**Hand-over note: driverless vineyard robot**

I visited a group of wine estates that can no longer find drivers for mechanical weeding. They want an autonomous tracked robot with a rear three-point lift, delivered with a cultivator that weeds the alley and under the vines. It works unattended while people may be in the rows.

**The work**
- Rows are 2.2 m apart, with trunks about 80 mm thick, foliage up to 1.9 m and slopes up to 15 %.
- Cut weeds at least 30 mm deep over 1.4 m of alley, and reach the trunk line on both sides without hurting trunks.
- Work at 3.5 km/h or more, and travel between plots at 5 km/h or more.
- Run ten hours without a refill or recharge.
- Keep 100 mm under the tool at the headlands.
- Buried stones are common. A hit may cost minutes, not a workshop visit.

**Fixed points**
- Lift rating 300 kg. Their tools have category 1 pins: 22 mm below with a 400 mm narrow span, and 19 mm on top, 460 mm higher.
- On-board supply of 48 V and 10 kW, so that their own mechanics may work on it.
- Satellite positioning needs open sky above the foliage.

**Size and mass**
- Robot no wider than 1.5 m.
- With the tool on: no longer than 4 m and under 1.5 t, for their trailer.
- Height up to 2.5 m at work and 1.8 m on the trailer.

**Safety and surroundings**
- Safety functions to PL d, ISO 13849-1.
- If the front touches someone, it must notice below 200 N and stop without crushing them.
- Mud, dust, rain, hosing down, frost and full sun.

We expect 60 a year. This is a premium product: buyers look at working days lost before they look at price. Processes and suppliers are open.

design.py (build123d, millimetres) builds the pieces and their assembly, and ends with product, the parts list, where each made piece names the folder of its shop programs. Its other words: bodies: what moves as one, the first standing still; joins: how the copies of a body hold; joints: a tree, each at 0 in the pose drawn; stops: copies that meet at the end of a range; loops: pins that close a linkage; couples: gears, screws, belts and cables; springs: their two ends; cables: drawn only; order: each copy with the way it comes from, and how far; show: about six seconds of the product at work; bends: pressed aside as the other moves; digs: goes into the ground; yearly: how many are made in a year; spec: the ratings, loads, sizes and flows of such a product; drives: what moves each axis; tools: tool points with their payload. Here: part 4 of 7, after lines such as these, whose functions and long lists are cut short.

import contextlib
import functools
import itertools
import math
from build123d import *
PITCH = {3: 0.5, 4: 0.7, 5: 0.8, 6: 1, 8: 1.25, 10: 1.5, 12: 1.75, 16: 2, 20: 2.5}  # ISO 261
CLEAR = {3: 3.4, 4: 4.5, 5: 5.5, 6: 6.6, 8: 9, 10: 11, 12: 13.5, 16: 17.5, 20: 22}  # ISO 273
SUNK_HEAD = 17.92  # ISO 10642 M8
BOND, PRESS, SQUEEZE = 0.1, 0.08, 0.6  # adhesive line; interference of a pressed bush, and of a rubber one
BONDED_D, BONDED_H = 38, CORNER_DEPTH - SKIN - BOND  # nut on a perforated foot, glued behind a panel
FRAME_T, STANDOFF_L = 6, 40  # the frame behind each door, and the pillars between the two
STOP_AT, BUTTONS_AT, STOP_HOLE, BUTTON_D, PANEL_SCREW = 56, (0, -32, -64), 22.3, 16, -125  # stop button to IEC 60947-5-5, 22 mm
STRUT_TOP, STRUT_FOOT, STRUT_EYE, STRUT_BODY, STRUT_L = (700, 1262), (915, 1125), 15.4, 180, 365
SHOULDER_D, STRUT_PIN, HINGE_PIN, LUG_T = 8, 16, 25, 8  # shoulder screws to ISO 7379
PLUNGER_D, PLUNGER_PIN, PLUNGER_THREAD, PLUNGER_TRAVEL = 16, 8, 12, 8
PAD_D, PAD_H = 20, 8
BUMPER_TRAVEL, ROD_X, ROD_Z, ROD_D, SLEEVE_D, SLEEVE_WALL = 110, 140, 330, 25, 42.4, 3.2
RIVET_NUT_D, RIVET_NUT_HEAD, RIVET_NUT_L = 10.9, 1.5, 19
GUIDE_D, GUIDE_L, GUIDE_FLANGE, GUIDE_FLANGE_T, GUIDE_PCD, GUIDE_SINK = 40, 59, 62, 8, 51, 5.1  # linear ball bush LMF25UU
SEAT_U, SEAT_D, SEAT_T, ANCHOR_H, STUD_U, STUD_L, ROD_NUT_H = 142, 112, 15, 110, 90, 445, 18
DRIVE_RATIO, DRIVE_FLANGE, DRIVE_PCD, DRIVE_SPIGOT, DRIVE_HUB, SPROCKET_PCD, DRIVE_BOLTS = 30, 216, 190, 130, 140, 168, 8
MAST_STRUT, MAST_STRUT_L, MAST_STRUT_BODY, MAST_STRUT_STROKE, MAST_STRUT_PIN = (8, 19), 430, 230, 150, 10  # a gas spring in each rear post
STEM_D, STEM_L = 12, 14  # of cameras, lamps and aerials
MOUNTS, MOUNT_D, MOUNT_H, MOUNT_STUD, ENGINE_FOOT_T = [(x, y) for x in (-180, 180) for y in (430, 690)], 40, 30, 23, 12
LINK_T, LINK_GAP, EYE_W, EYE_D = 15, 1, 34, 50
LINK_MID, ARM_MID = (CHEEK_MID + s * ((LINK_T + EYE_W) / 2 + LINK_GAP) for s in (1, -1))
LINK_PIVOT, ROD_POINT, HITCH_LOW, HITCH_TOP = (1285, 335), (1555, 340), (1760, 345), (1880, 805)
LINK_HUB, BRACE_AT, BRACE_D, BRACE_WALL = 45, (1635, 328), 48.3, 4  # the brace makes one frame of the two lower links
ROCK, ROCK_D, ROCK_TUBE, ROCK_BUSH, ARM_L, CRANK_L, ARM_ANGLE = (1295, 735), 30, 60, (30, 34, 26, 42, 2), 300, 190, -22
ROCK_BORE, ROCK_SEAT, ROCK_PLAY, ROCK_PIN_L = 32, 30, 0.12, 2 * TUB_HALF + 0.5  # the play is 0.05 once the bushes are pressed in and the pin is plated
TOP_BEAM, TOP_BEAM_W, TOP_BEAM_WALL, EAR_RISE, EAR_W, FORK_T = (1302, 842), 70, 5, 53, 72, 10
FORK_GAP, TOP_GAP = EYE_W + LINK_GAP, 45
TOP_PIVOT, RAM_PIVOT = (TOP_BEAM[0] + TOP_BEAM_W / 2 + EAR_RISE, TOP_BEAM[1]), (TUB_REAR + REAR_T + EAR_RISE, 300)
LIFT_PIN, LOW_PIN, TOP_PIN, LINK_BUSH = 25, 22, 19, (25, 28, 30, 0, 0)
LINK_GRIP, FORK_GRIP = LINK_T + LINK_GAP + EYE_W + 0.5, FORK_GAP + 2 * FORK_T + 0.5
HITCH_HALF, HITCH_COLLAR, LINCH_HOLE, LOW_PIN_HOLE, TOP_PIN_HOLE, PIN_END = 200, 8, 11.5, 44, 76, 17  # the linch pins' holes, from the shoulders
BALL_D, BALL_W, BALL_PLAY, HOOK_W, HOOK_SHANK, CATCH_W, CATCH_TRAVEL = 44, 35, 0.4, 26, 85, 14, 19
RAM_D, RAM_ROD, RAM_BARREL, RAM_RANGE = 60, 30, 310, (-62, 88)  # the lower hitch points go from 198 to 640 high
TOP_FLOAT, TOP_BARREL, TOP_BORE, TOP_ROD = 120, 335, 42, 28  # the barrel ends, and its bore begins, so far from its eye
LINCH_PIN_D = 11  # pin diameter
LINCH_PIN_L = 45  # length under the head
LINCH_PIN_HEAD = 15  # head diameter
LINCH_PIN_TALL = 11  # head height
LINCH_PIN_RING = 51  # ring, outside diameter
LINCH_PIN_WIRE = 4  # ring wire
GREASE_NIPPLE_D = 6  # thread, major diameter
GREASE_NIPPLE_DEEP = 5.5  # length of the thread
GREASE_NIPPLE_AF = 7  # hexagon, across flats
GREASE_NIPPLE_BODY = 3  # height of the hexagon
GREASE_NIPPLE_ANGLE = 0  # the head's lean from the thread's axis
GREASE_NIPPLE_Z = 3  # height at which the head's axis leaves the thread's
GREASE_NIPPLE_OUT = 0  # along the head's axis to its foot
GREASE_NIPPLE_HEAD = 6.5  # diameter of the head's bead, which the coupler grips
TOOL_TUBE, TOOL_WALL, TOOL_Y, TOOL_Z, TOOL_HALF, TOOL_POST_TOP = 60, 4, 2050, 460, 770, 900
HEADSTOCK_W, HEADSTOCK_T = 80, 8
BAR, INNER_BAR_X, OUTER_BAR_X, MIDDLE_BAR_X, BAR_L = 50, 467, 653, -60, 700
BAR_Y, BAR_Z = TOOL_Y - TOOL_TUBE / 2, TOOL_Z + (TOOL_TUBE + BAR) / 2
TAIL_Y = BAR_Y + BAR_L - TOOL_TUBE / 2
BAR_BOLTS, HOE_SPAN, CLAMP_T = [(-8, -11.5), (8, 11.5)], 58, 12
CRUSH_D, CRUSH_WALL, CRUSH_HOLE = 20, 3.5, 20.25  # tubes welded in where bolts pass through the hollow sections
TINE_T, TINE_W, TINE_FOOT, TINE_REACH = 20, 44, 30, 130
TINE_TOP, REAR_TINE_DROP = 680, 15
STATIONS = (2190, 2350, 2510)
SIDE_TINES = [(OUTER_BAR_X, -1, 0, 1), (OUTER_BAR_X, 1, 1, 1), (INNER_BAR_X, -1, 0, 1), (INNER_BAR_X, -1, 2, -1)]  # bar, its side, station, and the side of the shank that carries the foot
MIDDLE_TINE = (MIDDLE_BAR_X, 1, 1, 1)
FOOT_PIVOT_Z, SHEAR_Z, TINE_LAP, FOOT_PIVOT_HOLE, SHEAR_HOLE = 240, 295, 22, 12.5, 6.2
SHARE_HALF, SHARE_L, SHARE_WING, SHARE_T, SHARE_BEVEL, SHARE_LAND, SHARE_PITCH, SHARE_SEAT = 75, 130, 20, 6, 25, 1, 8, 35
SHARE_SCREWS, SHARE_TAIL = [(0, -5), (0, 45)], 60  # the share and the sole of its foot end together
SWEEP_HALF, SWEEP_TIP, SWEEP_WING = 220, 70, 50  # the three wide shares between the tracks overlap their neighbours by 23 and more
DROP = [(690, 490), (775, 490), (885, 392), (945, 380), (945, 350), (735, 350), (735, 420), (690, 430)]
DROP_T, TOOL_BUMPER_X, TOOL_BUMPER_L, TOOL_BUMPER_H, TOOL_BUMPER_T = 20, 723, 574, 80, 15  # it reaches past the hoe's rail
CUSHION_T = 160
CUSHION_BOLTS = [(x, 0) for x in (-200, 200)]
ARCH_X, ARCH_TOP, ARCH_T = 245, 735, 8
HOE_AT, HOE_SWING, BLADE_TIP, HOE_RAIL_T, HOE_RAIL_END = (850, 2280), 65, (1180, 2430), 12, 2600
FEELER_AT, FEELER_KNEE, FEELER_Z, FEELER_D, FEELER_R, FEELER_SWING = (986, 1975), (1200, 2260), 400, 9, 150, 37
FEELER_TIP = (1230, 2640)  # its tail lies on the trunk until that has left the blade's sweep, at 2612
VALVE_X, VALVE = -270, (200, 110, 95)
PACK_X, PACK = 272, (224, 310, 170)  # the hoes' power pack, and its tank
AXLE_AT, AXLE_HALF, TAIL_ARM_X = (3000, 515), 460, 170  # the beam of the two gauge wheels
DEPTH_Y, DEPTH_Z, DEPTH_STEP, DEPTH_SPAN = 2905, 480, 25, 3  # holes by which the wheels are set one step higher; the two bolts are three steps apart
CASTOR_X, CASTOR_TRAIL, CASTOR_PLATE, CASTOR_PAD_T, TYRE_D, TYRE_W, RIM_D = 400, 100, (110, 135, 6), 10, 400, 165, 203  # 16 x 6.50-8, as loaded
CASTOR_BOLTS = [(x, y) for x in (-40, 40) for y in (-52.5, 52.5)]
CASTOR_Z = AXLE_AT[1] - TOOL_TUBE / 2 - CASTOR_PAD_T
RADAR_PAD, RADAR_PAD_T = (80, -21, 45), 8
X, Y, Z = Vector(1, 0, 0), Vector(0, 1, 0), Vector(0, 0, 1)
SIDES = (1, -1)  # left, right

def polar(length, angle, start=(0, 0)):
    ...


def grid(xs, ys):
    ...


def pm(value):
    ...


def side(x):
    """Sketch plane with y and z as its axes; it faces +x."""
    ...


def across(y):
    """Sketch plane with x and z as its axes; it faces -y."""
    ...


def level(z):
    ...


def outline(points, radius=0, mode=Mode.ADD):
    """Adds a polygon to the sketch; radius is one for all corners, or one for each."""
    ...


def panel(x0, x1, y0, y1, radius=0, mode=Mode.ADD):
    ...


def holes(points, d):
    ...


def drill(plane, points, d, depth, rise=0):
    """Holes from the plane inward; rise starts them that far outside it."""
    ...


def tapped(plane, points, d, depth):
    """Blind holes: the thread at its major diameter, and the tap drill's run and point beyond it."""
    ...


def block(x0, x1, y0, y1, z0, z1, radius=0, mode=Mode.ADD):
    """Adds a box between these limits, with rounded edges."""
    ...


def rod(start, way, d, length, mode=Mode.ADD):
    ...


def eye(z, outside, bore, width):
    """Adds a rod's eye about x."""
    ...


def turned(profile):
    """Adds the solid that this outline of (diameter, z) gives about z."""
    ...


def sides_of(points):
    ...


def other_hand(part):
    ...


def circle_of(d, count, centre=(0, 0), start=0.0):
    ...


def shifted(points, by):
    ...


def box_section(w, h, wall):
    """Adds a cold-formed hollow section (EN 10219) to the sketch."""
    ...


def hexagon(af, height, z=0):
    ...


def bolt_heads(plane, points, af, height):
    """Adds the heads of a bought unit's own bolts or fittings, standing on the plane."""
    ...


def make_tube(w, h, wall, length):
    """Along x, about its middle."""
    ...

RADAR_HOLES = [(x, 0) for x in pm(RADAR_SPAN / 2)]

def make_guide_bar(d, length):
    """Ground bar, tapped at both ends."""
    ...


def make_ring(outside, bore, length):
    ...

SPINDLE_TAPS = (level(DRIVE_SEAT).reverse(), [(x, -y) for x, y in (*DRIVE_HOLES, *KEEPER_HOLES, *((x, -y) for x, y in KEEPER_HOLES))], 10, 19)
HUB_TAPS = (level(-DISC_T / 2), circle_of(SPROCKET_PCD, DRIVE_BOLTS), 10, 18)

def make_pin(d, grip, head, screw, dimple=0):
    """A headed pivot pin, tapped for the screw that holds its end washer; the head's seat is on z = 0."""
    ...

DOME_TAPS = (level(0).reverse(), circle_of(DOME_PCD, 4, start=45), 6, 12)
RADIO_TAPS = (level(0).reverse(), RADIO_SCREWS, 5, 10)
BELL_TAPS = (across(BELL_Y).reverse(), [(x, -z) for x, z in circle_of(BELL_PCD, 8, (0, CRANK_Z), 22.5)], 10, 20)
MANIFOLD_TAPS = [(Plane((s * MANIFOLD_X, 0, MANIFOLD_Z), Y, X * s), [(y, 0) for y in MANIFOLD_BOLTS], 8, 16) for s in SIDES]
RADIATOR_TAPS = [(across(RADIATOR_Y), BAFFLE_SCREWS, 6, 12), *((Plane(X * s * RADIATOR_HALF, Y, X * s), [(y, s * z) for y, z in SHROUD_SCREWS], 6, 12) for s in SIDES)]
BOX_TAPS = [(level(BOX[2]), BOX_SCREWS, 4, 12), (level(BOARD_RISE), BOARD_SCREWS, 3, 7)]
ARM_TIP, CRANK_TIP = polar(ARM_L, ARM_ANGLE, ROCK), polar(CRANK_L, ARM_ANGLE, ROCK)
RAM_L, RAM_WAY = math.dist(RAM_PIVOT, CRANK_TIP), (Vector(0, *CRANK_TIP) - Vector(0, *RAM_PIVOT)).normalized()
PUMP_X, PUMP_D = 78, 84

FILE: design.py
def make_grease_nipple_nipple():
    lean = math.radians(GREASE_NIPPLE_ANGLE)
    along = (math.sin(lean), 0, math.cos(lean))
    with BuildPart() as nipple:
        Cylinder(GREASE_NIPPLE_D / 2, GREASE_NIPPLE_DEEP, align=(Align.CENTER, Align.CENTER, Align.MAX))
        chamfer(nipple.edges().group_by(Axis.Z)[0], 0.6)
        with BuildSketch():
            RegularPolygon(GREASE_NIPPLE_AF / 2, 6, major_radius=False, rotation=30)  # a flat faces +x
        extrude(amount=GREASE_NIPPLE_BODY)
        with BuildSketch(Plane(origin=(0, 0, GREASE_NIPPLE_Z), x_dir=(along[2], 0, -along[0]), z_dir=(0, -1, 0))):  # half the head
            f = GREASE_NIPPLE_OUT
            Polygon((0, 0), (3, 0), (3, f), (2.45, f + 1.4), (2.45, f + 2.8), (GREASE_NIPPLE_HEAD / 2, f + 3.8), (GREASE_NIPPLE_HEAD / 2, f + 4.9), (1.6, f + 7.5), (0, f + 7.5), align=None)
        revolve(axis=Axis((0, 0, GREASE_NIPPLE_Z), along))
        with Locations(Plane(origin=(0, 0, GREASE_NIPPLE_Z), x_dir=(along[2], 0, -along[0]), z_dir=along).offset(GREASE_NIPPLE_OUT + 7.5)):
            Cylinder(1, 1, mode=Mode.SUBTRACT)
            with Locations((0, 0, -0.9)):
                Sphere(0.9)  # the ball that closes it
        with Locations((0, 0, -GREASE_NIPPLE_DEEP)):
            Cylinder(1.25, GREASE_NIPPLE_DEEP + GREASE_NIPPLE_Z, align=(Align.CENTER, Align.CENTER, Align.MIN), mode=Mode.SUBTRACT)
    return nipple.part


def lever(length, t):
    with BuildPart() as arm:
        with BuildSketch(side(0)):
            outline([polar(math.hypot(u, v), ARM_ANGLE + math.degrees(math.atan2(v, u)), ROCK) for u, v in ((-44, -48), (length + 28, -28), (length + 28, 28), (-44, 48))], [42, 27, 27, 42])
            holes([ROCK], ROCK_TUBE + 0.4)
            holes([polar(length, ARM_ANGLE, ROCK)], LIFT_PIN + 0.2)
        extrude(amount=t / 2, both=True)
    return arm.part


def make_lift_arm():
    return lever(ARM_L, LINK_T)


def make_lift_crank():
    return lever(CRANK_L, FORK_T)


def make_lift_rod():
    """A turnbuckle, along z from one eye."""
    length = math.dist(ARM_TIP, ROD_POINT)
    with BuildPart() as link:
        rod((0, 0, 15), Z, 20, length - 30)
        rod((0, 0, 85), Z, 32, length - 170)
        for z in (73, length - 85):
            hexagon(30, 12, z)  # lock nuts
        for z in (0, length):
            eye(z, EYE_D, LIFT_PIN + 0.1, EYE_W)
    return link.part


def make_lower_link():
    end = HITCH_LOW[0] - HOOK_SHANK
    with BuildPart() as link:
        with BuildSketch(side(0)):
            outline([(LINK_PIVOT[0] - 38, LINK_PIVOT[1] - 36), (ROD_POINT[0], ROD_POINT[1] - 46), (end, HITCH_LOW[1] - 50),
                     (end, HITCH_LOW[1] + 42), (ROD_POINT[0], ROD_POINT[1] + 46), (LINK_PIVOT[0] - 38, LINK_PIVOT[1] + 36)], [34, 200, 0, 0, 200, 34])
            holes([LINK_PIVOT], LINK_HUB + 0.4)
            holes([ROD_POINT], LIFT_PIN + 0.2)
            holes([BRACE_AT], 15)  # vent
        extrude(amount=LINK_T / 2, both=True)
    return link.part


def make_link_hub():
    return make_ring(LINK_HUB, LINK_BUSH[1], EYE_W)


def make_link_brace():
    return make_ring(BRACE_D, BRACE_D - 2 * BRACE_WALL, 2 * LINK_MID - LINK_T)


def make_hook():
    """About the middle of its ball, which drops in from above."""
    r = (BALL_D + BALL_PLAY) / 2
    with BuildPart() as hook:
        with BuildSketch(side(0)):
            outline([(-HOOK_SHANK, -50), (20, -44), (44, -10), (44, 44), (36, 44), (r - 5, 14), (2 - r, 14), (-r, 54), (-HOOK_SHANK, 54)], [0, 30, 30, 3, 3, 0, 0, 4, 6])
        extrude(amount=HOOK_W / 2, both=True)
        Sphere(r, mode=Mode.SUBTRACT)
        rod((0, 0, 0), Z, 2 * r, 60, Mode.SUBTRACT)
        block(-CATCH_W / 2 - 0.1, CATCH_W / 2 + 0.1, -58 - CATCH_TRAVEL, 0, r - 0.1, r + 24.1, mode=Mode.SUBTRACT)
        block(-4.1, 4.1, -44.1 - CATCH_TRAVEL, -35.9, r, 60, mode=Mode.SUBTRACT)
    return hook.part


def make_hook_catch():
    """The ball pushes it back on its ramp, and its spring brings it over the ball."""
    r = (BALL_D + BALL_PLAY) / 2
    with BuildPart() as catch:
        with BuildSketch(side(0)):
            outline([(-57, r), (-4, r), (-4, r + 1), (-23, r + 24), (-57, r + 24)])
        extrude(amount=CATCH_W / 2, both=True)
        rod((0, -40, r + 10), Z, 8, 40)
    return catch.part


def make_hitch_ball():
    with BuildPart() as ball:
        Sphere(BALL_D / 2)
        Box(BALL_D, BALL_D, BALL_W, mode=Mode.INTERSECT)
        drill(level(BALL_W / 2), [(0, 0)], LOW_PIN + BALL_PLAY, BALL_W)
    return ball.part


def make_link_pin():
    return make_pin(LIFT_PIN, LINK_GRIP, 36, 12)


def make_fork_pin():
    return make_pin(LIFT_PIN, FORK_GRIP, 36, 12)


def make_rock_pin():
    return make_guide_bar(ROCK_D - ROCK_PLAY, ROCK_PIN_L)


def make_lower_hitch_pin():
    """Its shoulder is on z = 0."""
    end, tail = LOW_PIN_HOLE + PIN_END, -HITCH_COLLAR - LINK_T - 28
    with BuildPart() as pin:
        turned([(0, end), (LOW_PIN - 6, end), (LOW_PIN, end - 5), (LOW_PIN, -1), (20, -1), (20, tail), (0, tail)])
        hexagon(30, HITCH_COLLAR, -HITCH_COLLAR)
        rod((0, -LOW_PIN, LOW_PIN_HOLE), Y, LINCH_HOLE, 2 * LOW_PIN, Mode.SUBTRACT)
    return pin.part


def make_top_hitch_pin():
    end = -TOP_PIN_HOLE - PIN_END
    with BuildPart() as pin:
        turned([(0, 8), (24, 8), (28, 6), (28, 0), (TOP_PIN, 0), (TOP_PIN, end + 5), (TOP_PIN - 6, end), (0, end)])
        rod((0, -TOP_PIN, -TOP_PIN_HOLE), Y, LINCH_HOLE, 2 * TOP_PIN, Mode.SUBTRACT)
    return pin.part


def make_linch_pin_pin():
    with BuildPart() as pin:
        with Locations((0, 0, LINCH_PIN_TALL / 2)):
            Cylinder(LINCH_PIN_HEAD / 2, LINCH_PIN_TALL)
        fillet(pin.edges().filter_by(GeomType.CIRCLE).sort_by(Axis.Z)[-1], 0.25 * LINCH_PIN_HEAD)
        with Locations((0, 0, -LINCH_PIN_L / 2)):
            Cylinder(LINCH_PIN_D / 2, LINCH_PIN_L)
        chamfer(pin.edges().filter_by(GeomType.CIRCLE).sort_by(Axis.Z)[0], 0.6 * LINCH_PIN_D, 0.25 * LINCH_PIN_D)  # the tapered tip
        with Locations(Location((0, 0, LINCH_PIN_TALL / 2), (0, 90, 0))):
            Cylinder(LINCH_PIN_WIRE / 2 + 0.15, LINCH_PIN_HEAD + 1, mode=Mode.SUBTRACT)  # the ring's ends turn in this hole
    return pin.part


def make_linch_pin_ring():
    r = (LINCH_PIN_RING - LINCH_PIN_WIRE) / 2
    out = (LINCH_PIN_HEAD + LINCH_PIN_WIRE) / 2
    down = math.sqrt(r * r - out * out)  # from the hole to the ring's middle
    lean = math.asin((LINCH_PIN_D + LINCH_PIN_WIRE + 0.1) / 2 / (down + r))  # closed, the ring rests on the pin's side
    with BuildPart() as ring:
        with BuildLine(Plane.XZ) as path:  # the two ends are bent straight into the head
            Line((0.5, 0), (out, 0))
            ThreePointArc((out, 0), (0, -down - r), (-out, 0))
            Line((-out, 0), (-0.5, 0))
            fillet([v for v in path.vertices() if abs(v.X) > 1], 1.5 * LINCH_PIN_WIRE)
        with BuildSketch(Plane((0.5, 0, 0), z_dir=(1, 0, 0))):
            Circle(LINCH_PIN_WIRE / 2)
        sweep(path=path.wires()[0])
    return Pos(0, 0, LINCH_PIN_TALL / 2) * Rot(math.degrees(lean), 0, 0) * ring.part


def make_ram_barrel():
    """Along z from its eye, with the pump, its driver, the tank and the valves beside it."""
    with BuildPart() as barrel:
        rod((0, 0, 15), Z, 28, 30)
        rod((0, 0, 42), Z, RAM_D, RAM_BARREL - 42)
        block(0, PUMP_X + 45, -40, 40, 150, 200, 4)
        rod((PUMP_X, 0, 60), Z, PUMP_D, 260)
        rod((0, 0, 70), Z, RAM_ROD + 0.1, RAM_BARREL, Mode.SUBTRACT)
        eye(0, EYE_D, LIFT_PIN + 0.1, EYE_W)
    return barrel.part


def make_ram_rod():
    with BuildPart() as piston:
        rod((0, 0, 70 - RAM_RANGE[0]), Z, RAM_ROD, RAM_L - 102 + RAM_RANGE[0])
        rod((0, 0, RAM_L - 35), Z, 26, 20)
        eye(RAM_L, EYE_D, LIFT_PIN + 0.1, EYE_W)
    return piston.part


def ball_end(z):
    eye(z, 56, TOP_PIN + 0.3, 24)
    eye(z, 30, TOP_PIN + 0.3, TOP_GAP - 1)


def make_top_link():
    with BuildPart() as link:
        rod((0, 0, 15), Z, 24, TOP_BORE - 15)
        rod((0, 0, TOP_BORE - 8), Z, 44, TOP_BARREL - TOP_BORE + 8)
        drill(level(TOP_BARREL), [(0, 0)], TOP_ROD + 0.1, TOP_BARREL - TOP_BORE)
        ball_end(0)
    return link.part


def make_top_link_slider():
    length, tail = math.dist(TOP_PIVOT, HITCH_TOP), TOP_BORE + TOP_FLOAT
    with BuildPart() as slider:
        rod((0, 0, tail), Z, TOP_ROD, length - tail - 35)
        rod((0, 0, length - 36), Z, 22, 20)
        ball_end(length)
    return slider.part


# ---------------------------------------------------------------- cultivator
TOOL_TOP = TOOL_Z + TOOL_TUBE / 2
BAR_XS = (*pm(INNER_BAR_X), MIDDLE_BAR_X, *pm(OUTER_BAR_X))
TINES = [*((s * x, s * face, station, s * lap) for s in SIDES for x, face, station, lap in SIDE_TINES), MIDDLE_TINE]
CLAMP_BOLTS = grid(pm(TINE_W / 2 + 6.5), pm(BAR / 2 + 6.5))  # close before and behind the shank, above and below the bar
HOE_BOLTS = [(STATIONS[2] + y, BAR_Z) for y in pm(HOE_SPAN / 2)]
RAIL_SEAT, RAIL_BOLTS = FEELER_AT[0] - HOE_RAIL_T / 2, [(HOE_AT[1] + y, 485) for y in pm(18)]
VALVE_TAPS = (level(0).reverse(), [(x, 0) for x in pm(60)], 12, 24)
CUSHION_TAPS = (across(0).reverse(), CUSHION_BOLTS, 8, 14)
BUMPER_SEAT = (TOOL_Y - TOOL_TUBE / 2 - DROP_T, DROP[4][1] - TOOL_BUMPER_H / 2)
DEPTH_HOLES = [(DEPTH_Y, DEPTH_Z + k * DEPTH_STEP) for k in (0, 1, DEPTH_SPAN, DEPTH_SPAN + 1)]
DEPTH_BOLTS = DEPTH_HOLES[::2]


def tool_beam(half, y, bolts):
    with BuildPart() as beam:
        with BuildSketch(side(0)):
            with Locations((y, TOOL_Z)):
                box_section(TOOL_TUBE, TOOL_TUBE, TOOL_WALL)
        extrude(amount=half, both=True)
        drill(level(TOOL_TOP), bolts, CRUSH_HOLE, TOOL_TUBE)
    return beam.part


def bar_bolts(xs, ys):
    return [p for crossing in grid(xs, ys) for p in shifted(BAR_BOLTS, crossing)]


BEAM_HOLES = [*bar_bolts(BAR_XS, [TOOL_Y]), *(p for x in (VALVE_X, PACK_X) for p in shifted(VALVE_TAPS[1], (x, TOOL_Y)))]
TAIL_HOLES, BAR_HOLES = bar_bolts(BAR_XS, [TAIL_Y]), bar_bolts([0], (TOOL_Y, TAIL_Y))


def make_tool_beam():
    return tool_beam(TOOL_HALF, TOOL_Y, BEAM_HOLES)


def make_tail_beam():
    return tool_beam(OUTER_BAR_X + 45, TAIL_Y, TAIL_HOLES)


def make_beam_crush_tube():
    return make_ring(CRUSH_D, CRUSH_D - 2 * CRUSH_WALL, TOOL_TUBE)


def make_bar_crush_tube():
    return make_ring(CRUSH_D, CRUSH_D - 2 * CRUSH_WALL, BAR)


def make_inner_tool_bar():
    with BuildPart() as bar:
        with BuildSketch(across(BAR_Y)):
            with Locations((0, BAR_Z)):
                box_section(BAR, BAR, TOOL_WALL)
        extrude(amount=-BAR_L)
        drill(level(BAR_Z + BAR / 2), BAR_HOLES, CRUSH_HOLE, BAR)
    return bar.part


def make_outer_tool_bar():
    with BuildPart() as bar:
        add(make_inner_tool_bar())
        drill(side(BAR / 2), HOE_BOLTS, CRUSH_HOLE, BAR)
    return bar.part


def make_tool_post():
    return make_tube(TOOL_TUBE, TOOL_TUBE, TOOL_WALL, TOOL_POST_TOP - TOOL_TOP)


def make_arch_post():
    return make_tube(BAR, BAR, TOOL_WALL, ARCH_TOP - TOOL_TOP)


def make_arch():
    half = ARCH_X - BAR / 2
    with BuildPart() as arch:
        with BuildSketch(across(TAIL_Y + ARCH_T / 2)):
            panel(-half, half, TOOL_TOP + 90, ARCH_TOP - 20)
            holes([(x, TOOL_TOP + 80) for x in pm(half / 2)], 160)
        extrude(amount=ARCH_T)
    return arch.part


def make_hitch_plate():
    front, low = TOOL_Y - TOOL_TUBE / 2, TOOL_Z - TOOL_TUBE / 2
    with BuildPart() as plate:
        with BuildSketch(side(0)):
            outline([(HITCH_LOW[0] - 36, HITCH_LOW[1] + 22), (HITCH_LOW[0] - 22, HITCH_LOW[1] - 42), (front + TOOL_TUBE, low - 50), (front + TOOL_TUBE, low), (front, low), (front, TOOL_TOP), (front - 40, TOOL_TOP)],
                    [28, 28, 20, 0, 0, 0, 20])
            holes([HITCH_LOW], 20.3)
        extrude(amount=LINK_T / 2, both=True)
    return plate.part


def make_headstock_plate():
    with BuildPart() as plate:
        with BuildSketch(across(TOOL_Y - TOOL_TUBE / 2)):
            panel(-HEADSTOCK_W / 2, HEADSTOCK_W / 2, HITCH_TOP[1] - 130, HITCH_TOP[1] + 55, 8)
        extrude(amount=HEADSTOCK_T)
    return plate.part


def make_top_hitch_plate():
    front = TOOL_Y - TOOL_TUBE / 2 - HEADSTOCK_T
    with BuildPart() as plate:
        with BuildSketch(side(0)):
            outline([(HITCH_TOP[0] - 28, HITCH_TOP[1] - 24), (front, HITCH_TOP[1] - 120), (front, HITCH_TOP[1] + 45), (HITCH_TOP[0] - 28, HITCH_TOP[1] + 28)], [22, 0, 0, 22])
            holes([HITCH_TOP], TOP_PIN + 0.3)
        extrude(amount=FORK_T / 2, both=True)
    return plate.part


def make_drop_plate():
    with BuildPart() as plate:
        with BuildSketch(across(0)):
            outline(DROP, [0, 20, 20, 10, 0, 0, 10, 0])
        extrude(amount=DROP_T / 2, both=True)
    return plate.part


def make_tool_bumper():
    """The cushion lies on its face at y = 0."""
    with BuildPart() as bar:
        with BuildSketch(across(0)):
            RectangleRounded(TOOL_BUMPER_L, TOOL_BUMPER_H, 6)
            holes(CUSHION_BOLTS, CLEAR[8])
            holes([(0, 0)], 16)  # for the cushion's lead
        extrude(amount=-TOOL_BUMPER_T)
    return bar.part


def make_bumper_cushion():
    with BuildPart() as cushion:
        block(-TOOL_BUMPER_L / 2, TOOL_BUMPER_L / 2, -CUSHION_T, 0, -TOOL_BUMPER_H / 2, TOOL_BUMPER_H / 2, 8)
        bolt_heads(level(TOOL_BUMPER_H / 2), [(x, -15) for x in (*pm(55), *pm(215))], 13, 4)  # they hold its skin to the rail
        drill(*CUSHION_TAPS)
    return cushion.part


TINE_HEEL = TINE_FOOT + SHARE_T
SHARE_PLANE = Plane((0, *polar(SHARE_SEAT, SHARE_PITCH, (-TINE_REACH, TINE_HEEL))), X, (0, *polar(1, 90 + SHARE_PITCH))).offset(-SHARE_T)  # its underside
SHARE_TAPS = (SHARE_PLANE.offset(SHARE_T).reverse(), [(x, -y) for x, y in SHARE_SCREWS], 8, 17)


def tine_holes():
    holes([(0, FOOT_PIVOT_Z)], FOOT_PIVOT_HOLE)
    holes([(0, SHEAR_Z)], SHEAR_HOLE)


def make_tine():
    with BuildPart() as tine:
        with BuildSketch(side(0)):
            panel(-TINE_W / 2, TINE_W / 2, FOOT_PIVOT_Z - TINE_LAP, TINE_TOP, [15, 15, 4, 4])
            tine_holes()
        extrude(amount=TINE_T / 2, both=True)
    return tine.part


def tine_foot_blank():
    """It laps the shank, and curves forward to its share."""
    r, toe, top = TINE_REACH + 60, (-TINE_REACH, TINE_HEEL), SHEAR_Z + TINE_LAP
    with BuildPart() as foot:
        with BuildSketch(side(0)):
            outline([toe, polar(SHARE_SEAT + SHARE_TAIL, SHARE_PITCH, toe), (TINE_W / 2, TINE_HEEL + 100), (TINE_W / 2, top), (-TINE_W / 2, top), (-TINE_W / 2, TINE_HEEL + 115), (-TINE_REACH, TINE_HEEL + 10)],
                    [0, 0, r, 15, 15, r - TINE_W, 0])
            tine_holes()
        extrude(amount=TINE_T / 2, both=True)
    return foot.part


def make_tine_foot():
    with BuildPart() as foot:
        add(tine_foot_blank())
        tapped(*SHARE_TAPS)
    return foot.part


SHARE_EDGE = [(-SHARE_HALF, 0), (0, -SHARE_L + 20), (SHARE_HALF, 0)]
SWEEP_EDGE = [(-SWEEP_HALF, SWEEP_TIP), SHARE_EDGE[1], (SWEEP_HALF, SWEEP_TIP)]


def share_blank(edge, wing):
    """wing: its width along y at the tips."""
    half, tip = edge[-1]
    with BuildPart() as blank:
        with BuildSketch():
            outline([*edge, (half, tip + wing), (20, SHARE_TAIL), (-20, SHARE_TAIL), (-half, tip + wing)])
        extrude(amount=SHARE_T)
    return blank.part


def duck_foot(edge, wing):
    """Both leading edges are bevelled."""
    with BuildPart() as share:
        add(share_blank(edge, wing))
        for a, b in sides_of(edge)[:2]:
            out = (Vector(b) - Vector(a)).normalized().cross(Z)
            split(bisect_by=Plane((*a, SHARE_LAND), z_dir=out * math.sin(math.radians(SHARE_BEVEL)) + Z * math.cos(math.radians(SHARE_BEVEL))), keep=Keep.BOTTOM)
        with Locations(Plane.XY.reverse()):
            with Locations(*((x, -y) for x, y in SHARE_SCREWS)):
                CounterSinkHole(CLEAR[8] / 2, SUNK_HEAD / 2, counter_sink_angle=90)
    return share.part


def make_share():
    return duck_foot(SHARE_EDGE, SHARE_WING)


def make_sweep():
    return duck_foot(SWEEP_EDGE, SWEEP_WING)


def make_tine_clamp():
    """Shank and bar lie between two of them and bear on the four bolts, so that the tine cannot turn. The bolts are tightened to 50 Nm."""
    with BuildPart() as clamp:
        with BuildSketch(side(0)):
            RectangleRounded(TINE_W + 54, BAR + 54, 10)
            holes(CLAMP_BOLTS, 12.5)
        extrude(amount=CLAMP_T / 2, both=True)
    return clamp.part


@functools.cache
def make_left_hoe():
    """Hydraulic under-vine hoe: its mounting arm and swing cylinder."""
    (x, y), seat = HOE_AT, OUTER_BAR_X + BAR / 2
    with BuildPart() as hoe:
        block(seat, seat + TINE_T + CLAMP_T, STATIONS[2] - 55, STATIONS[2] + 55, BAR_Z - 75, BAR_Z + 36, 4)
        block(seat + 10, x + 30, STATIONS[2] - 25, STATIONS[2] + 25, BAR_Z - 72, BAR_Z - 22, 5)
        block(x - 28, x + 28, y, STATIONS[2] + 22, BAR_Z - 70, BAR_Z - 24, 5)
        block(x - 62, x + 62, y - 62, y + 62, 420, 560, 12)
        rod((x, y, 555), Z, 104, 44)
        rod((x, y, 599), Z, 110, 12)  # cap, with the angle sensor on it
        bolt_heads(level(611), circle_of(84, 4, HOE_AT, 45), 13, 6)
        rod((x, y, 610), Z, 40, 26)
        block(x - 24, x + 24, y - 150, y - 55, 380, 520, 6)
        bolt_heads(across(y - 150), [(x, 498), (x, 444)], 18, 8)
        bolt_heads(across(y - 62), [(x - 40, 457)], 18, 8)
        rod((x, y, 425), -Z, 70, 90)
        block(x + 55, RAIL_SEAT, y - 30, y + 30, 470, 500, 3)
        drill(side(RAIL_SEAT), RAIL_BOLTS, 8, 16)
        rod((x, y, 540), -Z, 36.1, 210, Mode.SUBTRACT)
        drill(side(seat + TINE_T + CLAMP_T), HOE_BOLTS, CLEAR[12], TINE_T + CLAMP_T)
    return hoe.part


def make_right_hoe():
    return other_hand(make_left_hoe())


@functools.cache
def make_left_blade():
    """The spindle, and the blade with its bevelled leading edge."""
    x, y = HOE_AT
    root, tip = Vector(x + 40, y - 35, TINE_FOOT + SHARE_LAND), Vector(*BLADE_TIP, TINE_FOOT + SHARE_LAND)
    with BuildPart() as blade:
        with BuildSketch(level(TINE_FOOT)):
            outline([(x - 30, y - 30), (root.X, root.Y), (tip.X, tip.Y), (tip.X - 20, tip.Y + 40), (x - 30, y + 35)], [8, 0, 0, 8, 8])
        extrude(amount=8)
        split(bisect_by=Plane(root, z_dir=(tip - root).normalized().cross(Z) * math.sin(math.radians(SHARE_BEVEL)) + Z * math.cos(math.radians(SHARE_BEVEL))), keep=Keep.BOTTOM)
        rod((x, y, 539.9), -Z, 36, 535 - TINE_FOOT)
    return blade.part


def make_right_blade():
    return other_hand(make_left_blade())


@functools.cache
def make_left_hoe_rail():
    """The side rail, with the housing of the feeler's return spring and sensor."""
    x, y = FEELER_AT
    with BuildPart() as rail:
        block(RAIL_SEAT, RAIL_SEAT + HOE_RAIL_T, y, HOE_RAIL_END, 455, 515, 3)
        drill(side(RAIL_SEAT + HOE_RAIL_T), RAIL_BOLTS, CLEAR[8], HOE_RAIL_T)
        rod((x, y, 420), Z, 44, 100)
        rod((x, y, 420), Z, 12.1, 80, Mode.SUBTRACT)
    return rail.part


def make_right_hoe_rail():
    return other_hand(make_left_hoe_rail())


@functools.cache
def make_left_feeler():
    """The wand that feels for the trunks, bent back so that it stays on each until the blade has passed."""
    with BuildPart() as feeler:
        with BuildLine(level(FEELER_Z)) as path:
            FilletPolyline(FEELER_AT, FEELER_KNEE, FEELER_TIP, radius=FEELER_R)
        with BuildSketch(Plane((*FEELER_AT, FEELER_Z), z_dir=Vector(FEELER_KNEE) - Vector(FEELER_AT))):
            Circle(FEELER_D / 2)
        sweep(path=path.wires()[0])
        rod((*FEELER_AT, 499.9), -Z, 12, 540 - FEELER_Z)
    return feeler.part


def make_right_feeler():
    return other_hand(make_left_feeler())


def make_valve_block():
    length, width, height = VALVE
    with BuildPart() as valve:
        block(-length / 2, length / 2, -30, width - 30, 0, height - 30, 3)
        for x in (-20, 20, 60):
            rod((x, -15, height - 14), Y, 36, width - 30)  # solenoids of the two hoes and of the dump valve
            bolt_heads(across(-15), [(x, height - 14)], 22, 10)
            bolt_heads(level(height), [(x, 10), (x, 45)], 17, 16)
        block(-length / 2, -44, -30, width - 30, height - 36, height + 30, 3)  # junction box with the CAN module
        drill(*VALVE_TAPS)
    return valve.part


def make_power_pack():
    width, length, height = PACK
    with BuildPart() as pack:
        block(-width / 2, width / 2, -30, length - 30, 0, height, 10)  # tank
        rod((-40, 210, height - 1), Z, 130, 210)  # motor
        rod((62, 220, height - 1), Z, 84, 140)  # accumulator
        rod((62, 110, height - 1), Z, 60, 70)  # return filter
        rod((-50, 95, height - 1), Z, 44, 30)  # filler
        block(-100, 100, -25, 45, height - 6, height + 150, 5)  # cooler with its fan
        bolt_heads(across(-25), grid(pm(70), (height + 40, height + 125)), 10, 4)
        block(width / 2 - 40, width / 2 - 16, -42, -26, 40, 140, 3)  # sight gauge
        drill(*VALVE_TAPS)
    return pack.part


def make_tail_arm():
    front, (_, low), (_, high) = TAIL_Y + TOOL_TUBE / 2, DEPTH_HOLES[0], DEPTH_HOLES[-1]
    with BuildPart() as arm:
        with BuildSketch(side(0)):
            outline([(front, TOOL_TOP - TOOL_TUBE + 8), (DEPTH_Y + 30, low - 30), (DEPTH_Y + 30, high + 28), (DEPTH_Y - 30, high + 28), (front - TOOL_TUBE + 8, TOOL_TOP + 20), (front - TOOL_TUBE + 8, TOOL_TOP), (front, TOOL_TOP)],
                    [0, 15, 15, 15, 8, 0, 0])
            holes(DEPTH_HOLES, CLEAR[12])
        extrude(amount=LINK_T / 2, both=True)
    return arm.part


def make_tail_ear():
    (y, z), half, (_, low), (_, high) = AXLE_AT, TOOL_TUBE / 2, *DEPTH_BOLTS
    with BuildPart() as ear:
        with BuildSketch(side(0)):
            outline([(DEPTH_Y - 28, low - 26), (y - half, z - half + 8), (y - half, z + half), (y + half - 8, z + half), (y + half - 8, z + half + 16), (DEPTH_Y - 28, high + 26)], [15, 0, 0, 0, 8, 15])
            holes(DEPTH_BOLTS, CLEAR[12])
        extrude(amount=LINK_T / 2, both=True)
    return ear.part


def make_axle_beam():
    return make_tube(TOOL_TUBE, TOOL_TUBE, TOOL_WALL, 2 * AXLE_HALF)


def make_castor_pad():
    with BuildPart() as pad:
        with BuildSketch():
            RectangleRounded(*CASTOR_PLATE[:2], 10)
            holes(CASTOR_BOLTS, CLEAR[12])
        extrude(amount=CASTOR_PAD_T)
    return pad.part


def make_radar_pad():
    half, front, rear = RADAR_PAD
    with BuildPart() as pad:
        with BuildSketch():
            panel(-half, half, front, rear, 8)
            holes(RADAR_HOLES, 6)
        extrude(amount=RADAR_PAD_T)
    return pad.part


# The castor: z = 0 is the top of its plate, and the wheel trails toward +y. The rod that ties the two forks is left out
CASTOR_HUB, CASTOR_LEG = (0, CASTOR_TRAIL, TYRE_D / 2 - CASTOR_Z), TYRE_W / 2 + 8.5


def make_castor_plate():
    with BuildPart() as plate:
        with BuildSketch():
            RectangleRounded(*CASTOR_PLATE[:2], 10)
            holes(CASTOR_BOLTS, CLEAR[12])
        extrude(amount=-CASTOR_PLATE[2])
        turned([(0, -1), (96, -1), (96, -18), (30, -18), (30, -52.2), (44, -52.2), (44, -58), (0, -58)])
    return plate.part


def make_castor_fork():
    _, y, z = CASTOR_HUB
    with BuildPart() as fork:
        rod((0, 0, -18.1), -Z, 96, 25)
        block(-CASTOR_LEG - 8, CASTOR_LEG + 8, -55, 55, -52, -42)
        for s in SIDES:
            with BuildSketch(side(s * (CASTOR_LEG + 4))):
                outline([(-55, -42), (y - 34, z - 28), (y + 36, z - 28), (55, -42)], [0, 24, 24, 0])
            extrude(amount=4, both=True)
        rod((-CASTOR_LEG - 16, y, z), X, 25, 2 * CASTOR_LEG + 32)
        drill(level(0), [(0, 0)], 30.1, 53)
    return fork.part


def make_castor_wheel():
    half = [(25.1, CASTOR_LEG - 0.3), (52, CASTOR_LEG - 0.3), (52, 3), (RIM_D - 6, 3), (RIM_D - 6, TYRE_W / 2 - 12), (RIM_D + 24, TYRE_W / 2 - 12), (RIM_D + 24, TYRE_W / 2 - 15), (RIM_D, TYRE_W / 2 - 15)]
    with BuildPart() as wheel_body:
        turned([*half, *((d, -z) for d, z in reversed(half))])
    return wheel_body.part


def make_castor_tyre():
    bead, flank = TYRE_W / 2 - 15, TYRE_W / 2
    with BuildPart() as tyre:
        with BuildSketch(Plane.XZ):
            half = [(RIM_D / 2, bead), (RIM_D / 2 + 14, bead), (RIM_D / 2 + 40, flank), (TYRE_D / 2, flank)]
            outline([*half, *((r, -z) for r, z in reversed(half))], [0, 0, 20, 36, 36, 20, 0, 0])
            with Locations(*((TYRE_D / 2, z) for z in (-45, -15, 15, 45))):
                Rectangle(12, 6, mode=Mode.SUBTRACT)
        revolve(axis=Axis.Z)
        with PolarLocations(TYRE_D / 2, 36, 5):
            Box(12, 6, TYRE_W, mode=Mode.SUBTRACT)
    return tyre.part


def make_tube_plug(size):
    with BuildPart() as plug:
        with BuildSketch():
            RectangleRounded(size, size, 2 * TOOL_WALL)
        extrude(amount=4)
        with BuildSketch():
            RectangleRounded(size - 2 * TOOL_WALL, size - 2 * TOOL_WALL, TOOL_WALL)
        extrude(amount=-8)
    return plug.part


# ---------------------------------------------------------------- standard parts
HEX_AF, HEX_HEAD = {4: 7, 6: 10, 8: 13, 10: 16, 12: 18, 16: 24, 20: 30}, {6: 4, 8: 5.3, 10: 6.4, 12: 7.5}
BUTTON_HEAD = {3: (5.7, 1.65, 2), 4: (7.6, 2.2, 2.5), 5: (9.5, 2.75, 3), 6: (10.5, 3.3, 4), 8: (14, 4.4, 5)}  # diameter, height, key
WASHER = {6: (18, 1.6), 8: (24, 2), 12: (37, 3)}  # ISO 7093: diameter, thickness
AXLE_WASHER = (35, 5)  # DIN 6340: it bridges the axle's hole
LOCK_NUT = {4: (3.2, 5), 6: (5.2, 7), 8: (6.8, 9.2), 12: (10.8, 14.4), 20: (18, 24)}  # height of the thread, and over the nylon ring


def make_hex_bolt(d, length):
    with BuildPart() as bolt:
        hexagon(HEX_AF[d], HEX_HEAD[d])
        rod((0, 0, 0), -Z, d, length)
    return bolt.part


def socket(af, top, depth):
    add(Solid.extrude(Face(Wire.make_polygon([(*p, top) for p in circle_of(af / math.cos(math.pi / 6), 6)])), -Z * depth), mode=Mode.SUBTRACT)


def make_button_screw(d, length):
    head, height, key = BUTTON_HEAD[d]
    with BuildPart() as screw:
        with BuildSketch(Plane.XZ):
            with BuildLine():
                Polyline((0.22 * head, height), (0, height), (0, -length), (d / 2, -length), (d / 2, 0), (head / 2, 0), (head / 2, 0.15 * height))
                ThreePointArc((head / 2, 0.15 * height), (0.39 * head, 0.68 * height), (0.22 * head, height))
            make_face()
        revolve(axis=Axis.Z)
        socket(key, height, 0.6 * height)
    return screw.part


def make_sunk_screw(d, length):
    with BuildPart() as screw:
        turned([(0, 0), (SUNK_HEAD, 0), (d, (d - SUNK_HEAD) / 2), (d, -length), (0, -length)])
        socket(5, 0, 3.5)
    return screw.part


def make_washer_screw(d, length):
    """The washer's underside is on z = 0."""
    outside, t = WASHER[d]
    with BuildPart() as screw:
        rod((0, 0, 0), Z, outside, t)
        with Locations((0, 0, t)):
            add(make_button_screw(d, length))
    return screw.part


def make_axle_washer():
    return make_ring(AXLE_WASHER[0], 13, AXLE_WASHER[1])


def make_shoulder_screw(length):
    with BuildPart() as screw:
        turned([(0, 5.5), (13, 5.5), (13, 0), (SHOULDER_D, 0), (SHOULDER_D, -length), (6, -length), (6, -length - 11), (0, -length - 11)])
        socket(4, 5.5, 3.3)
    return screw.part


def make_nut(d, height, af=None):
    with BuildPart() as nut:
        hexagon(af or HEX_AF[d], height)
        drill(level(height), [(0, 0)], d, height)
    return nut.part


def make_lock_nut(d):
    height, whole = LOCK_NUT[d]
    with BuildPart() as nut:
        hexagon(HEX_AF[d], height)
        rod((0, 0, height), Z, 0.9 * HEX_AF[d], whole - height)
        drill(level(whole), [(0, 0)], d, whole)
    return nut.part


def make_cap_screw(d, length):
    with BuildPart() as screw:
        turned([(0, d), (1.7 * d, d), (1.7 * d, 0), (d, 0), (d, -length), (0, -length)])
        socket(0.8 * d, d, 0.5 * d)
    return screw.part


def make_ball_bush(length):
    """Its flange stands on z = 0."""
    screws = circle_of(GUIDE_PCD, 4, start=45)
    with BuildPart() as bush:
        turned([(ROD_D, GUIDE_FLANGE_T), (GUIDE_FLANGE, GUIDE_FLANGE_T), (GUIDE_FLANGE, 0), (GUIDE_D, 0), (GUIDE_D, GUIDE_FLANGE_T - length), (ROD_D, GUIDE_FLANGE_T - length)])
        drill(level(GUIDE_FLANGE_T), screws, CLEAR[5], GUIDE_FLANGE_T)
        drill(level(GUIDE_FLANGE_T), screws, 9, GUIDE_SINK)
    return bush.part


def make_stud():
    with BuildPart() as stud:
        rod((0, 0, 0), -Z, 20, STUD_L)
    return stud.part


def make_bush(bore, outside, length, flange, flange_t, tight=PRESS):
    """It points to -z from the face that it is pressed into."""
    with BuildPart() as bush:
        turned([(bore, flange_t - length), (outside + tight, flange_t - length), (outside + tight, 0), *([(flange, 0), (flange, flange_t)] if flange else []), (bore, flange_t)])
    return bush.part


def make_rivet_nut():
    with BuildPart() as nut:
        turned([(9, RIVET_NUT_HEAD), (16, RIVET_NUT_HEAD), (16, 0), (RIVET_NUT_D, 0), (RIVET_NUT_D, -RIVET_NUT_L), (8, -RIVET_NUT_L), (8, 8 - RIVET_NUT_L), (9, 8 - RIVET_NUT_L)])
    return nut.part


def make_bonded_nut():
    """Its collar ends on z = 0, with the foot below; the holes in the foot are not drawn"""
    with BuildPart() as nut:
        turned([(6, 0), (14, 0), (14, 1.5 - BONDED_H), (BONDED_D, 1.5 - BONDED_H), (BONDED_D, -BONDED_H), (0, -BONDED_H), (0, -14), (6, -14)])
    return nut.part


def make_door_pillar():
    """A hexagon pillar, M6 male below and female above."""
    with BuildPart() as pillar:
        hexagon(13, STANDOFF_L)
        rod((0, 0, 0), -Z, 6, 8)
        drill(level(STANDOFF_L), [(0, 0)], 6, 14)
    return pillar.part


def make_rubber_pad():
    with BuildPart() as pad:
        turned([(0, 0), (PAD_D, 0), (PAD_D - 3, -PAD_H), (0, -PAD_H)])
    return pad.part


def make_plunger_body():
    with BuildPart() as body:
        hexagon(19, 8)
        rod((0, 0, 0), -Z, PLUNGER_D, PLUNGER_THREAD)
        drill(level(8), [(0, 0)], PLUNGER_PIN + 0.06, 8 + PLUNGER_THREAD)
    return body.part


def make_plunger_knob():
    tip = -PLUNGER_THREAD - PLUNGER_TRAVEL
    with BuildPart() as knob:
        turned([(0, tip), (PLUNGER_PIN - 1, tip), (PLUNGER_PIN, tip + 0.5), (PLUNGER_PIN, 8.1), (19, 8.1), (20, 18), (31, 25), (31, 31), (22, 36), (0, 36)])
    return knob.part

def make_strut_tube():
    with BuildPart() as tube:
        turned([(0, 6), (10, 6), (10, 16), (15, 16), (15, 16 + STRUT_BODY), (6.1, 16 + STRUT_BODY), (6.1, 20), (0, 20)])
        eye(0, 16, SHOULDER_D + 0.1, STRUT_EYE)
    return tube.part


def make_strut_rod():
    """Along -z from its eye."""
    with BuildPart() as piston:
        rod((0, 0, -6), -Z, 6, STRUT_L - STRUT_BODY + 8)
        eye(0, 16, SHOULDER_D + 0.1, STRUT_EYE)
    return piston.part


# ---------------------------------------------------------------- parts list
S235, S355, C45, ALUMINIUM, BLACK = "mild steel S235", "structural steel S355", "steel C45", "aluminium 5052-H32", "#1d1e22 paint"
YELLOW, RED, GREEN, BLACK_PLASTIC = "#f7a808", "#c8201c paint", "#2ee672 plastic", "#15161a plastic"
PIECES = {}


def made(material, finish, *names, **more):
    for name in names:
        PIECES[name] = {"folder": name.lower().replace(" ", "_"), "material": material, "finish": finish, **more}


def bought(name, unit, material, finish, grams, *threads, **more):
    PIECES[name] = {"bought": unit, "material": material, "finish": finish, "grams": grams, **({"threads": sum(threads, [])} if threads else {}), **more}


def female(plane, points, d, depth, pitch=None):
    return [{"male": False, "d": d, "pitch": pitch or PITCH[d], "from": list(plane.from_local_coords(p)), "to": list(plane.from_local_coords((*p, -depth)))} for p in points]


def male(d, top, tip, pitch=None):
    return [{"male": True, "d": d, "pitch": pitch or PITCH[d], "from": [0, 0, top], "to": [0, 0, tip]}]


made(S355, BLACK, "Tub", "Front plate", "Bulkhead", "Rear plate", "Cross beam", "Beam flange", "Deck", "Inner plate", "Outer plate", "Spring anchor", "Slide bar", "Slide cover", "Sprocket cover", "Idler disc",
     "Idler hub", "Mast foot", "Foot web", "Lift cheek", "Top beam", "Lift ear", "Top link ear", "Rock tube", "Lift arm", "Lift crank", "Lower link", "Link hub", "Link brace",
     "Hitch plate", "Headstock plate", "Top hitch plate", "Drop plate", "Tail arm",
     "Deck rail", "Battery plate", "Switchgear plate", "Switchgear mount", "Back", "Front guard bracket", "Rear guard bracket", "Tool beam", "Beam crush tube")
made(S235, BLACK, "Left side", "Right side", "Left surround", "Right surround", "Cowl", "Chin", "Left corner plate", "Right corner plate", "Neck", "Door frame", "Hinge lug",
     "Latch lug", "Hood carrier", "Striker", "Striker foot", "Service cover", "Door grille", "Apron strip", "Wing tab", "Bumper pad", "Bumper gusset", "Bumper crossbar", "Stop sleeve", "Track tie", "Spring guide", "Guard spine",
     "Front post", "Rear post", "Strut tongue", "Lock tab", "Lock pad", "Tank strap", "Tank stop", "Battery strap", "Shelf", "Tail beam", "Tool post", "Arch post",
     "Arch", "Tool bumper", "Switch lug", "Mast switch lug", "Inner post cover", "Outer post cover", "Shroud", "Baffle")
made(S355, "zinc steel", "Rod flag", "Spring seat", "Axle sleeve")
made(S355, f"{YELLOW} paint", "Inner tool bar", "Outer tool bar", "Bar crush tube", "Axle beam", "Tail ear", "Castor pad", "Radar pad")
made(S355, RED, "Tine clamp")
made("wear steel 450 HB", RED, "Tine", "Tine foot")
made("wear steel 450 HB", BLACK, "Sprocket")
made("wear steel 450 HB", "steel", "Share", "Sweep")
made(C45, BLACK, "Roller")
made(C45, "zinc steel", "Axle", "Yoke", "Mast pin", "Link pin", "Fork pin", "Rock pin")
made("alloy steel 42CrMo4", "zinc steel", "Front axle")
made("stainless steel 304", "stainless steel", "Tail pipe", "Pipe flange")
made("hardened shaft steel", "chrome", "Bumper rod")
made("spring steel", BLACK, "Bumper spring", "Track spring")
made(ALUMINIUM, BLACK, "Head band", "Head floor", "Head rim", "Head bulkhead", "Outer head cheek", "Inner head cheek", "Head back", "Head shelf", "Head lid", "Hatch")
made("ABS", BLACK_PLASTIC, "Hood", "Nose grille", "Left door", "Right door", "Track guard", "Control pan")
made("ABS", f"{YELLOW} plastic", "Left shoulder", "Right shoulder", "Left corner", "Right corner")
made("HDPE", BLACK_PLASTIC, "Bumper", "Tank")
made("PA12", BLACK_PLASTIC, "Light pocket")
made("rubber EPDM", "#1a1c24 rubber", "Upper apron", "Lower apron", flexible=True)
made("rubber EPDM", "#1d1e22 rubber", "Window plug")
made("foam", "black rubber", "Baffle seal")
made("FR4", "green", "Safety board")

REDUCER, MOTOR = f"two-stage planetary wheel reducer {DRIVE_RATIO}:1, 1000 Nm, taper roller bearings, face seal", "permanent-magnet motor 48 V 4 kW, 19 Nm, 30 Nm peak, 3800 rpm at most, IP67, with 25 Nm spring brake (coil 12 V 30 W) and encoder"
RAM = "electro-hydraulic cylinder 50/30 x 150, 48 V 1.5 kW, 120 bar, 6 L/min, with CAN driver for its pump, load-holding and float valves and position sensor"
STOP, PLUNGER = "emergency stop button 22 mm, 40 mm head, twist release, 2 NC, sealed to IP69K", "index plunger M16x1.5, short, pin 8, travel 8, with rest position"
STRUT, WORK_LAMP, HOE = "gas spring with wide eyes 6/15, stroke 150, length 365, 200 N", "LED work lamp 12 V 18 W, flush", "under-vine hoe on its hydraulic swing cylinder, 400 Nm at 150 bar"
FEELER = "long trunk feeler on a side rail, with return spring and 12 V angle sensor"
MAST_SPRING = f"damped gas spring with eyes {MAST_STRUT[0]}/{MAST_STRUT[1]}, stroke {MAST_STRUT_STROKE}, length {MAST_STRUT_L}, 500 N"
LATCH, RELEASE = "slam latch M16x1.5, bevelled bolt 10, travel 8, 20 N spring, for a Bowden cable", "key-locked pull knob M16x1 with Bowden cable, travel 8"
WHEEL_BEARING, IDLER_BEARING = "deep-groove ball bearing 6205-2RS C3", "cylindrical roller bearing NJ 205 C3, static rating 27 kN"
MASTER, CONNECTOR = "battery master switch 48 V 400 A, lockable, with auxiliary contact, IP67", "keyed connector, two poles of 100 A and twelve of 10 A, IP67"
TOP_LINK, HOOK = f"telescopic top link, category 1, 490 mm, floats {TOP_FLOAT} each way", "weld-on lower link hook, category 1, with spring catch"
LINCH, CASTOR = "linch pin 11 x 45, shaft up to 32, DIN 11023", "swivel castor with pneumatic tyre 16 x 6.50-8, plate 110 x 135, 400 kg"
ENCLOSURE, STEM = "die-cast enclosure 180 x 110 x 59, IP66, with eight M16 glands", male(STEM_D, 0, -STEM_L)
bought("Track", "rubber track 180 x 72 x 33, chevron tread, steel cords", "rubber NR", "#26262a rubber", 30000, flexible=True)
bought("Reducer spindle", REDUCER, "ductile iron", BLACK, 9000, female(*SPINDLE_TAPS))
bought("Reducer hub", REDUCER, "ductile iron", BLACK, 11000, female(*HUB_TAPS))
bought("Reducer sun", REDUCER, "steel", "steel", 1100)
bought("Motor stator", MOTOR, "aluminium", BLACK, 13500)
bought("Motor rotor", MOTOR, "steel", "steel", 5800)
bought("Motor brake", MOTOR, "steel", "zinc steel", 3600)
bought("Motor encoder", MOTOR, "aluminium", "black plastic", 200)
bought("Engine", "three-cylinder diesel engine 0.72 L, 15 kW, liquid-cooled, 12 V starter", "cast iron", "#50555c paint", 63000, *(female(*taps) for taps in (BELL_TAPS, *MANIFOLD_TAPS)))
bought("Generator", "permanent-magnet generator 48 V 10 kW, flywheel-mounted", "aluminium", "aluminium", 24000)
bought("Silencer", "exhaust silencer 100 x 200, insulated, with a double skin", "stainless steel", "stainless steel", 2600)
bought("Air filter", "dry air filter 100 x 200", "PP", "black plastic", 900)
bought("Exhaust hose", "flexible corrugated exhaust hose 34 x 580, stainless 0.5 thick, lagged", "stainless steel", "stainless steel", 250, flexible=True)
bought("Exhaust clamp", "bolted band clamp (hose clip) 32-35, 12 wide, stainless", "stainless steel", "stainless steel", 40)
bought("Engine mount", "rubber buffer mount 40 x 30 M8, two studs 23 mm", "rubber NR", "black rubber", 95, male(8, 0, -MOUNT_STUD), male(8, MOUNT_H, MOUNT_H + MOUNT_STUD))
bought("Radiator", "radiator 380 x 400 x 48, 20 kW", "aluminium", "#2c2c30 paint", 6500, *(female(*taps) for taps in RADIATOR_TAPS))
bought("Fan", "brushless axial fan 280 mm, 12 V 120 W, with speed input and finger guard", "PA6-GF30", "black plastic", 1900)
bought("Fuel sender", "fuel level sender with pickup, return and push-in seal, 360 mm", "rubber NBR", "black plastic", 220)
bought("Filler", "deck filler 50 mm with vented cap", "aluminium", "black plastic", 260)
bought("Traction battery", "LiFePO4 battery 48 V 100 Ah, 300 A, 550 A for 10 s, with BMS on CAN, thermistors and a 400 A fuse", "steel", "#3a4a66 paint", 52000)
bought("Starter battery", "AGM starter battery 12 V 28 Ah, with a 60 A terminal fuse for its charging lead", "PP", "black plastic", 9000)
bought("Motor controller", "motor controller 48 V, 100 A, 200 A peak, CAN, IP66", "aluminium", "aluminium", 2800)
bought("Generator controller", "active rectifier 48 V 210 A, CAN, IP66", "aluminium", "aluminium", 2400)
bought("Converter", "DC/DC converter 48 V to 13.8 V, 50 A, with fused outputs and a diode in its charging output, IP66", "aluminium", "aluminium", 1900)
bought("Contactor", "sealed contactor 48 V 400 A, with mirror contact, coil 12 V 2 W", "PA6-GF30", "black plastic", 450)
bought("Main fuse", "covered holder with fuses of 300 A, 250 A and 25 A, 80 V", "PA6-GF30", "red plastic", 280)
bought("Pump fuse", "covered holder with fuses of 50 A and 100 A, 80 V", "PA6-GF30", "red plastic", 240)
bought("Precharge resistor", "aluminium-clad resistor 22 ohm 100 W", "aluminium", "aluminium", 130)
bought("Master switch", MASTER, "PA6-GF30", "black plastic", 420)
bought("Master knob", MASTER, "PA6-GF30", "red plastic", 60)
bought("Tool socket", CONNECTOR, "aluminium", "aluminium", 330)
bought("Tool plug", CONNECTOR, "PA6-GF30", "black plastic", 260)
bought("Safety controller", "safety controller for vehicles, PL d, with two-channel inputs, speed monitor, radar bus, five safe outputs and a horn output, 12 V 5 W, IP67", "aluminium", "aluminium", 1100)
bought("Tank pad", "self-adhesive foam pad 100 x 30 x 15, closed-cell NBR", "foam", "black rubber", 7)
bought("Computer", "vehicle and navigation computer with inertial unit and fused outputs, 12 V 25 W, IP67", "aluminium", "aluminium", 1100)
bought("Control box", ENCLOSURE, "aluminium", "grey paint", 520, *(female(*taps) for taps in BOX_TAPS))
bought("Control box lid", ENCLOSURE, "aluminium", "grey paint", 155)
bought("Stop body", STOP, "PA6", "black plastic", 14, male(22, -0.5, -13, 1.5))
bought("Stop head", STOP, "PA6", "red plastic", 14)
bought("Stop nut", STOP, "PA6", "grey plastic", 4, female(level(6), [(0, 0)], 22, 6, 1.5))
bought("Stop contacts", STOP, "PA6", "grey plastic", 28)
bought("Panel button", "sealed push button 16 mm, 12 V 2 A, 1 NO", "stainless steel", "stainless steel", 18, male(BUTTON_D, 0, -16, 1))
bought("Red button", "sealed push button 16 mm, red, 12 V 2 A, 1 NO", "stainless steel", "red plastic", 18, male(BUTTON_D, 0, -16, 1))
bought("Button nut", "panel nut M16x1", "brass", "nickel", 2.8, female(level(3), [(0, 0)], BUTTON_D, 3, 1))
bought("Bumper switch", "inductive safety switch M12x1, 4 mm, 12 V, PNP", "brass", "nickel", 30, male(12, 0, -42, 1))
bought("Hood switch", "inductive safety switch M12x1, 4 mm, 12 V, PNP", "brass", "nickel", 30, male(12, 0, -42, 1))
bought("Mast switch", "inductive safety switch M12x1, 4 mm, 12 V, PNP", "brass", "nickel", 30, male(12, 0, -42, 1))
bought("Horn", "flange-mounted warning sounder 12 V 5 W, 100 dB, IP67", "PA6-GF30", "black plastic", 180)
bought("Radar", "outdoor safety radar, PL d, field 100 x 20 deg x 5 m, switchable fields, up to six on one bus, 12 V 3 W, IP67", "PBT", "black plastic", 450)
bought("Dome", "RTK satellite antenna with radome, 12 V 1 W", "ASA", "#d9dbe4 plastic", 900, female(*DOME_TAPS))
bought("Receiver", "RTK receiver with 4G modem and remote-stop radio, 12 V 10 W, CAN, IP67", "aluminium", "aluminium", 600, female(*RADIO_TAPS))
bought("Lamp driver", "CAN output module, eight fused outputs of 3 A and four camera ports, 12 V, IP67", "aluminium", "aluminium", 600, female(*RADIO_TAPS))
bought("Aerial", "stub aerial 4G and 868 MHz, stud mount", "ASA", "black plastic", 90, STEM)
bought("Camera", "ball camera 56 mm, 12 V 2 W, IP69K", "aluminium", "aluminium", 150, STEM)
bought("Marker lamp", "LED flashing marker lamp 12 V 4 W", "PC", "#e6e8ee plastic", 50, STEM)
bought("Work lamp", WORK_LAMP, "aluminium", "black paint", 330)
bought("Work lamp lens", WORK_LAMP, "PC", "#fff6c8 plastic", 25)
bought("Light bar", "LED light bar 120 mm, 12 V 18 W", "aluminium", "#fff6c8 plastic", 240, STEM)
bought("Status light", "potted LED strip 18 x 3, green, 12 V 4 W", "polyurethane", GREEN, 25)
bought("Left nose light", "potted LED strip 20 x 6, green, 12 V 5 W, left", "polyurethane", GREEN, 45)
bought("Right nose light", "potted LED strip 20 x 6, green, 12 V 5 W, right", "polyurethane", GREEN, 45)
bought("Ram barrel", RAM, "steel", BLACK, 9500)
bought("Ram rod", RAM, "steel", "chrome", 2400)
bought("Top link", TOP_LINK, "steel", "zinc steel", 2500)
bought("Top link slider", TOP_LINK, "steel", "zinc steel", 1800)
bought("Lift rod", "adjustable lift rod M24, eyes 25 x 34, 260 to 320 mm", "steel", "zinc steel", 2100)
bought("Hook", HOOK, "steel", BLACK, 1700)
bought("Hook catch", HOOK, "steel", "zinc steel", 130)
bought("Hitch ball", "lower link ball, category 1, 44 x 35, bore 22.4", "steel", "zinc steel", 220)
bought("Lower hitch pin", "implement pin, category 1, 22 mm, with M20 shank", "steel", "zinc steel", 310, male(20, -HITCH_COLLAR, -HITCH_COLLAR - LINK_T - 28))
bought("Top hitch pin", "top link pin, category 1, 19 x 76", "steel", "zinc steel", 225)
bought("Linch pin", LINCH, "mild steel", "zinc steel", 44.2)
bought("Linch ring", LINCH, "spring steel", "zinc steel", 14.6)
bought("Grease nipple", "grease nipple M6, DIN 71412 A, straight", "zinc steel", "zinc steel", 3.1, male(6, 0, -5.5))
for hand, s in (("Left", 1), ("Right", -1)):
    bought(f"{hand} trim strip", f"self-adhesive trim strip 14 x 4, {hand.lower()}", "PVC", "chrome", 55)
    bought(f"{hand} hoe", f"{HOE}, {hand.lower()}", "steel", RED, 18500, female(Plane(X * s * RAIL_SEAT, Y, X * s), [(y, s * z) for y, z in RAIL_BOLTS], 8, 16))
    for part, unit, finish, grams in (("blade", HOE, "steel", 5500), ("hoe rail", FEELER, "grey paint", 4400), ("feeler", FEELER, "zinc steel", 500)):
        bought(f"{hand} {part}", f"{unit}, {hand.lower()}", "steel", finish, grams)
bought("Valve block", "hydraulic valve block, two closed-centre 4/3 valves and a normally open valve that dumps the accumulator, solenoids 12 V 20 W on a supply of their own, with CAN module and two sensor inputs", "aluminium", "aluminium", 6000, female(*VALVE_TAPS))
bought("Power pack", "hydraulic power pack 48 V 3.5 kW with CAN driver and pressure switch, 12 L/min at 150 bar, relief 160 bar, accumulator, filter, cooler and 10 L of oil", "steel", BLACK, 38000, female(*VALVE_TAPS))
bought("Bumper cushion", "pressure-sensitive bumper 574 x 80 x 160 on an aluminium rail, 90 mm of overtravel, ISO 13856-3, two channels, 12 V", "polyurethane", BLACK_PLASTIC, 1900, female(*CUSHION_TAPS))
bought("Castor plate", CASTOR, "steel", "zinc steel", 1500)
bought("Castor fork", CASTOR, "steel", "zinc steel", 6500)
bought("Castor wheel", CASTOR, "steel", "grey paint", 3600)
bought("Castor tyre", CASTOR, "rubber NR", "#26262a rubber", 3400)
bought("Bar plug", "ribbed tube plug 50 x 50 x 4", "LDPE", "black plastic", 12)
bought("Yellow bar plug", "ribbed tube plug 50 x 50 x 4, yellow", "LDPE", f"{YELLOW} plastic", 12)
bought("Beam plug", "ribbed tube plug 60 x 60 x 4", "LDPE", "black plastic", 18)
bought("Strut tube", STRUT, "steel", "black paint", 90)
bought("Strut rod", STRUT, "steel", "chrome", 47)
bought("Plunger body", PLUNGER, "steel", "zinc steel", 28, male(PLUNGER_D, 0, -PLUNGER_THREAD, 1.5))
bought("Plunger knob", PLUNGER, "steel", "black plastic", 28)
bought("Ball bush", "flanged linear bearing LMF25UU, sealed", "bearing steel", "ground steel", 340)
bought("Long ball bush", "flanged linear bearing LMF25LUU, sealed", "bearing steel", "ground steel", 640)
bought("Bearing inner ring", WHEEL_BEARING, "bearing steel", "ground steel", 42)
bought("Bearing outer ring", WHEEL_BEARING, "bearing steel", "ground steel", 86)
bought("Wheel spacer", "hardened and ground inner ring IR 25 x 30 x 17", "bearing steel", "ground steel", 28)
bought("Front wheel spacer", "hardened and ground inner ring IR 25 x 30 x 16", "bearing steel", "ground steel", 26)
bought("Idler bearing inner ring", IDLER_BEARING, "bearing steel", "ground steel", 42)
bought("Idler bearing outer ring", IDLER_BEARING, "bearing steel", "ground steel", 95)
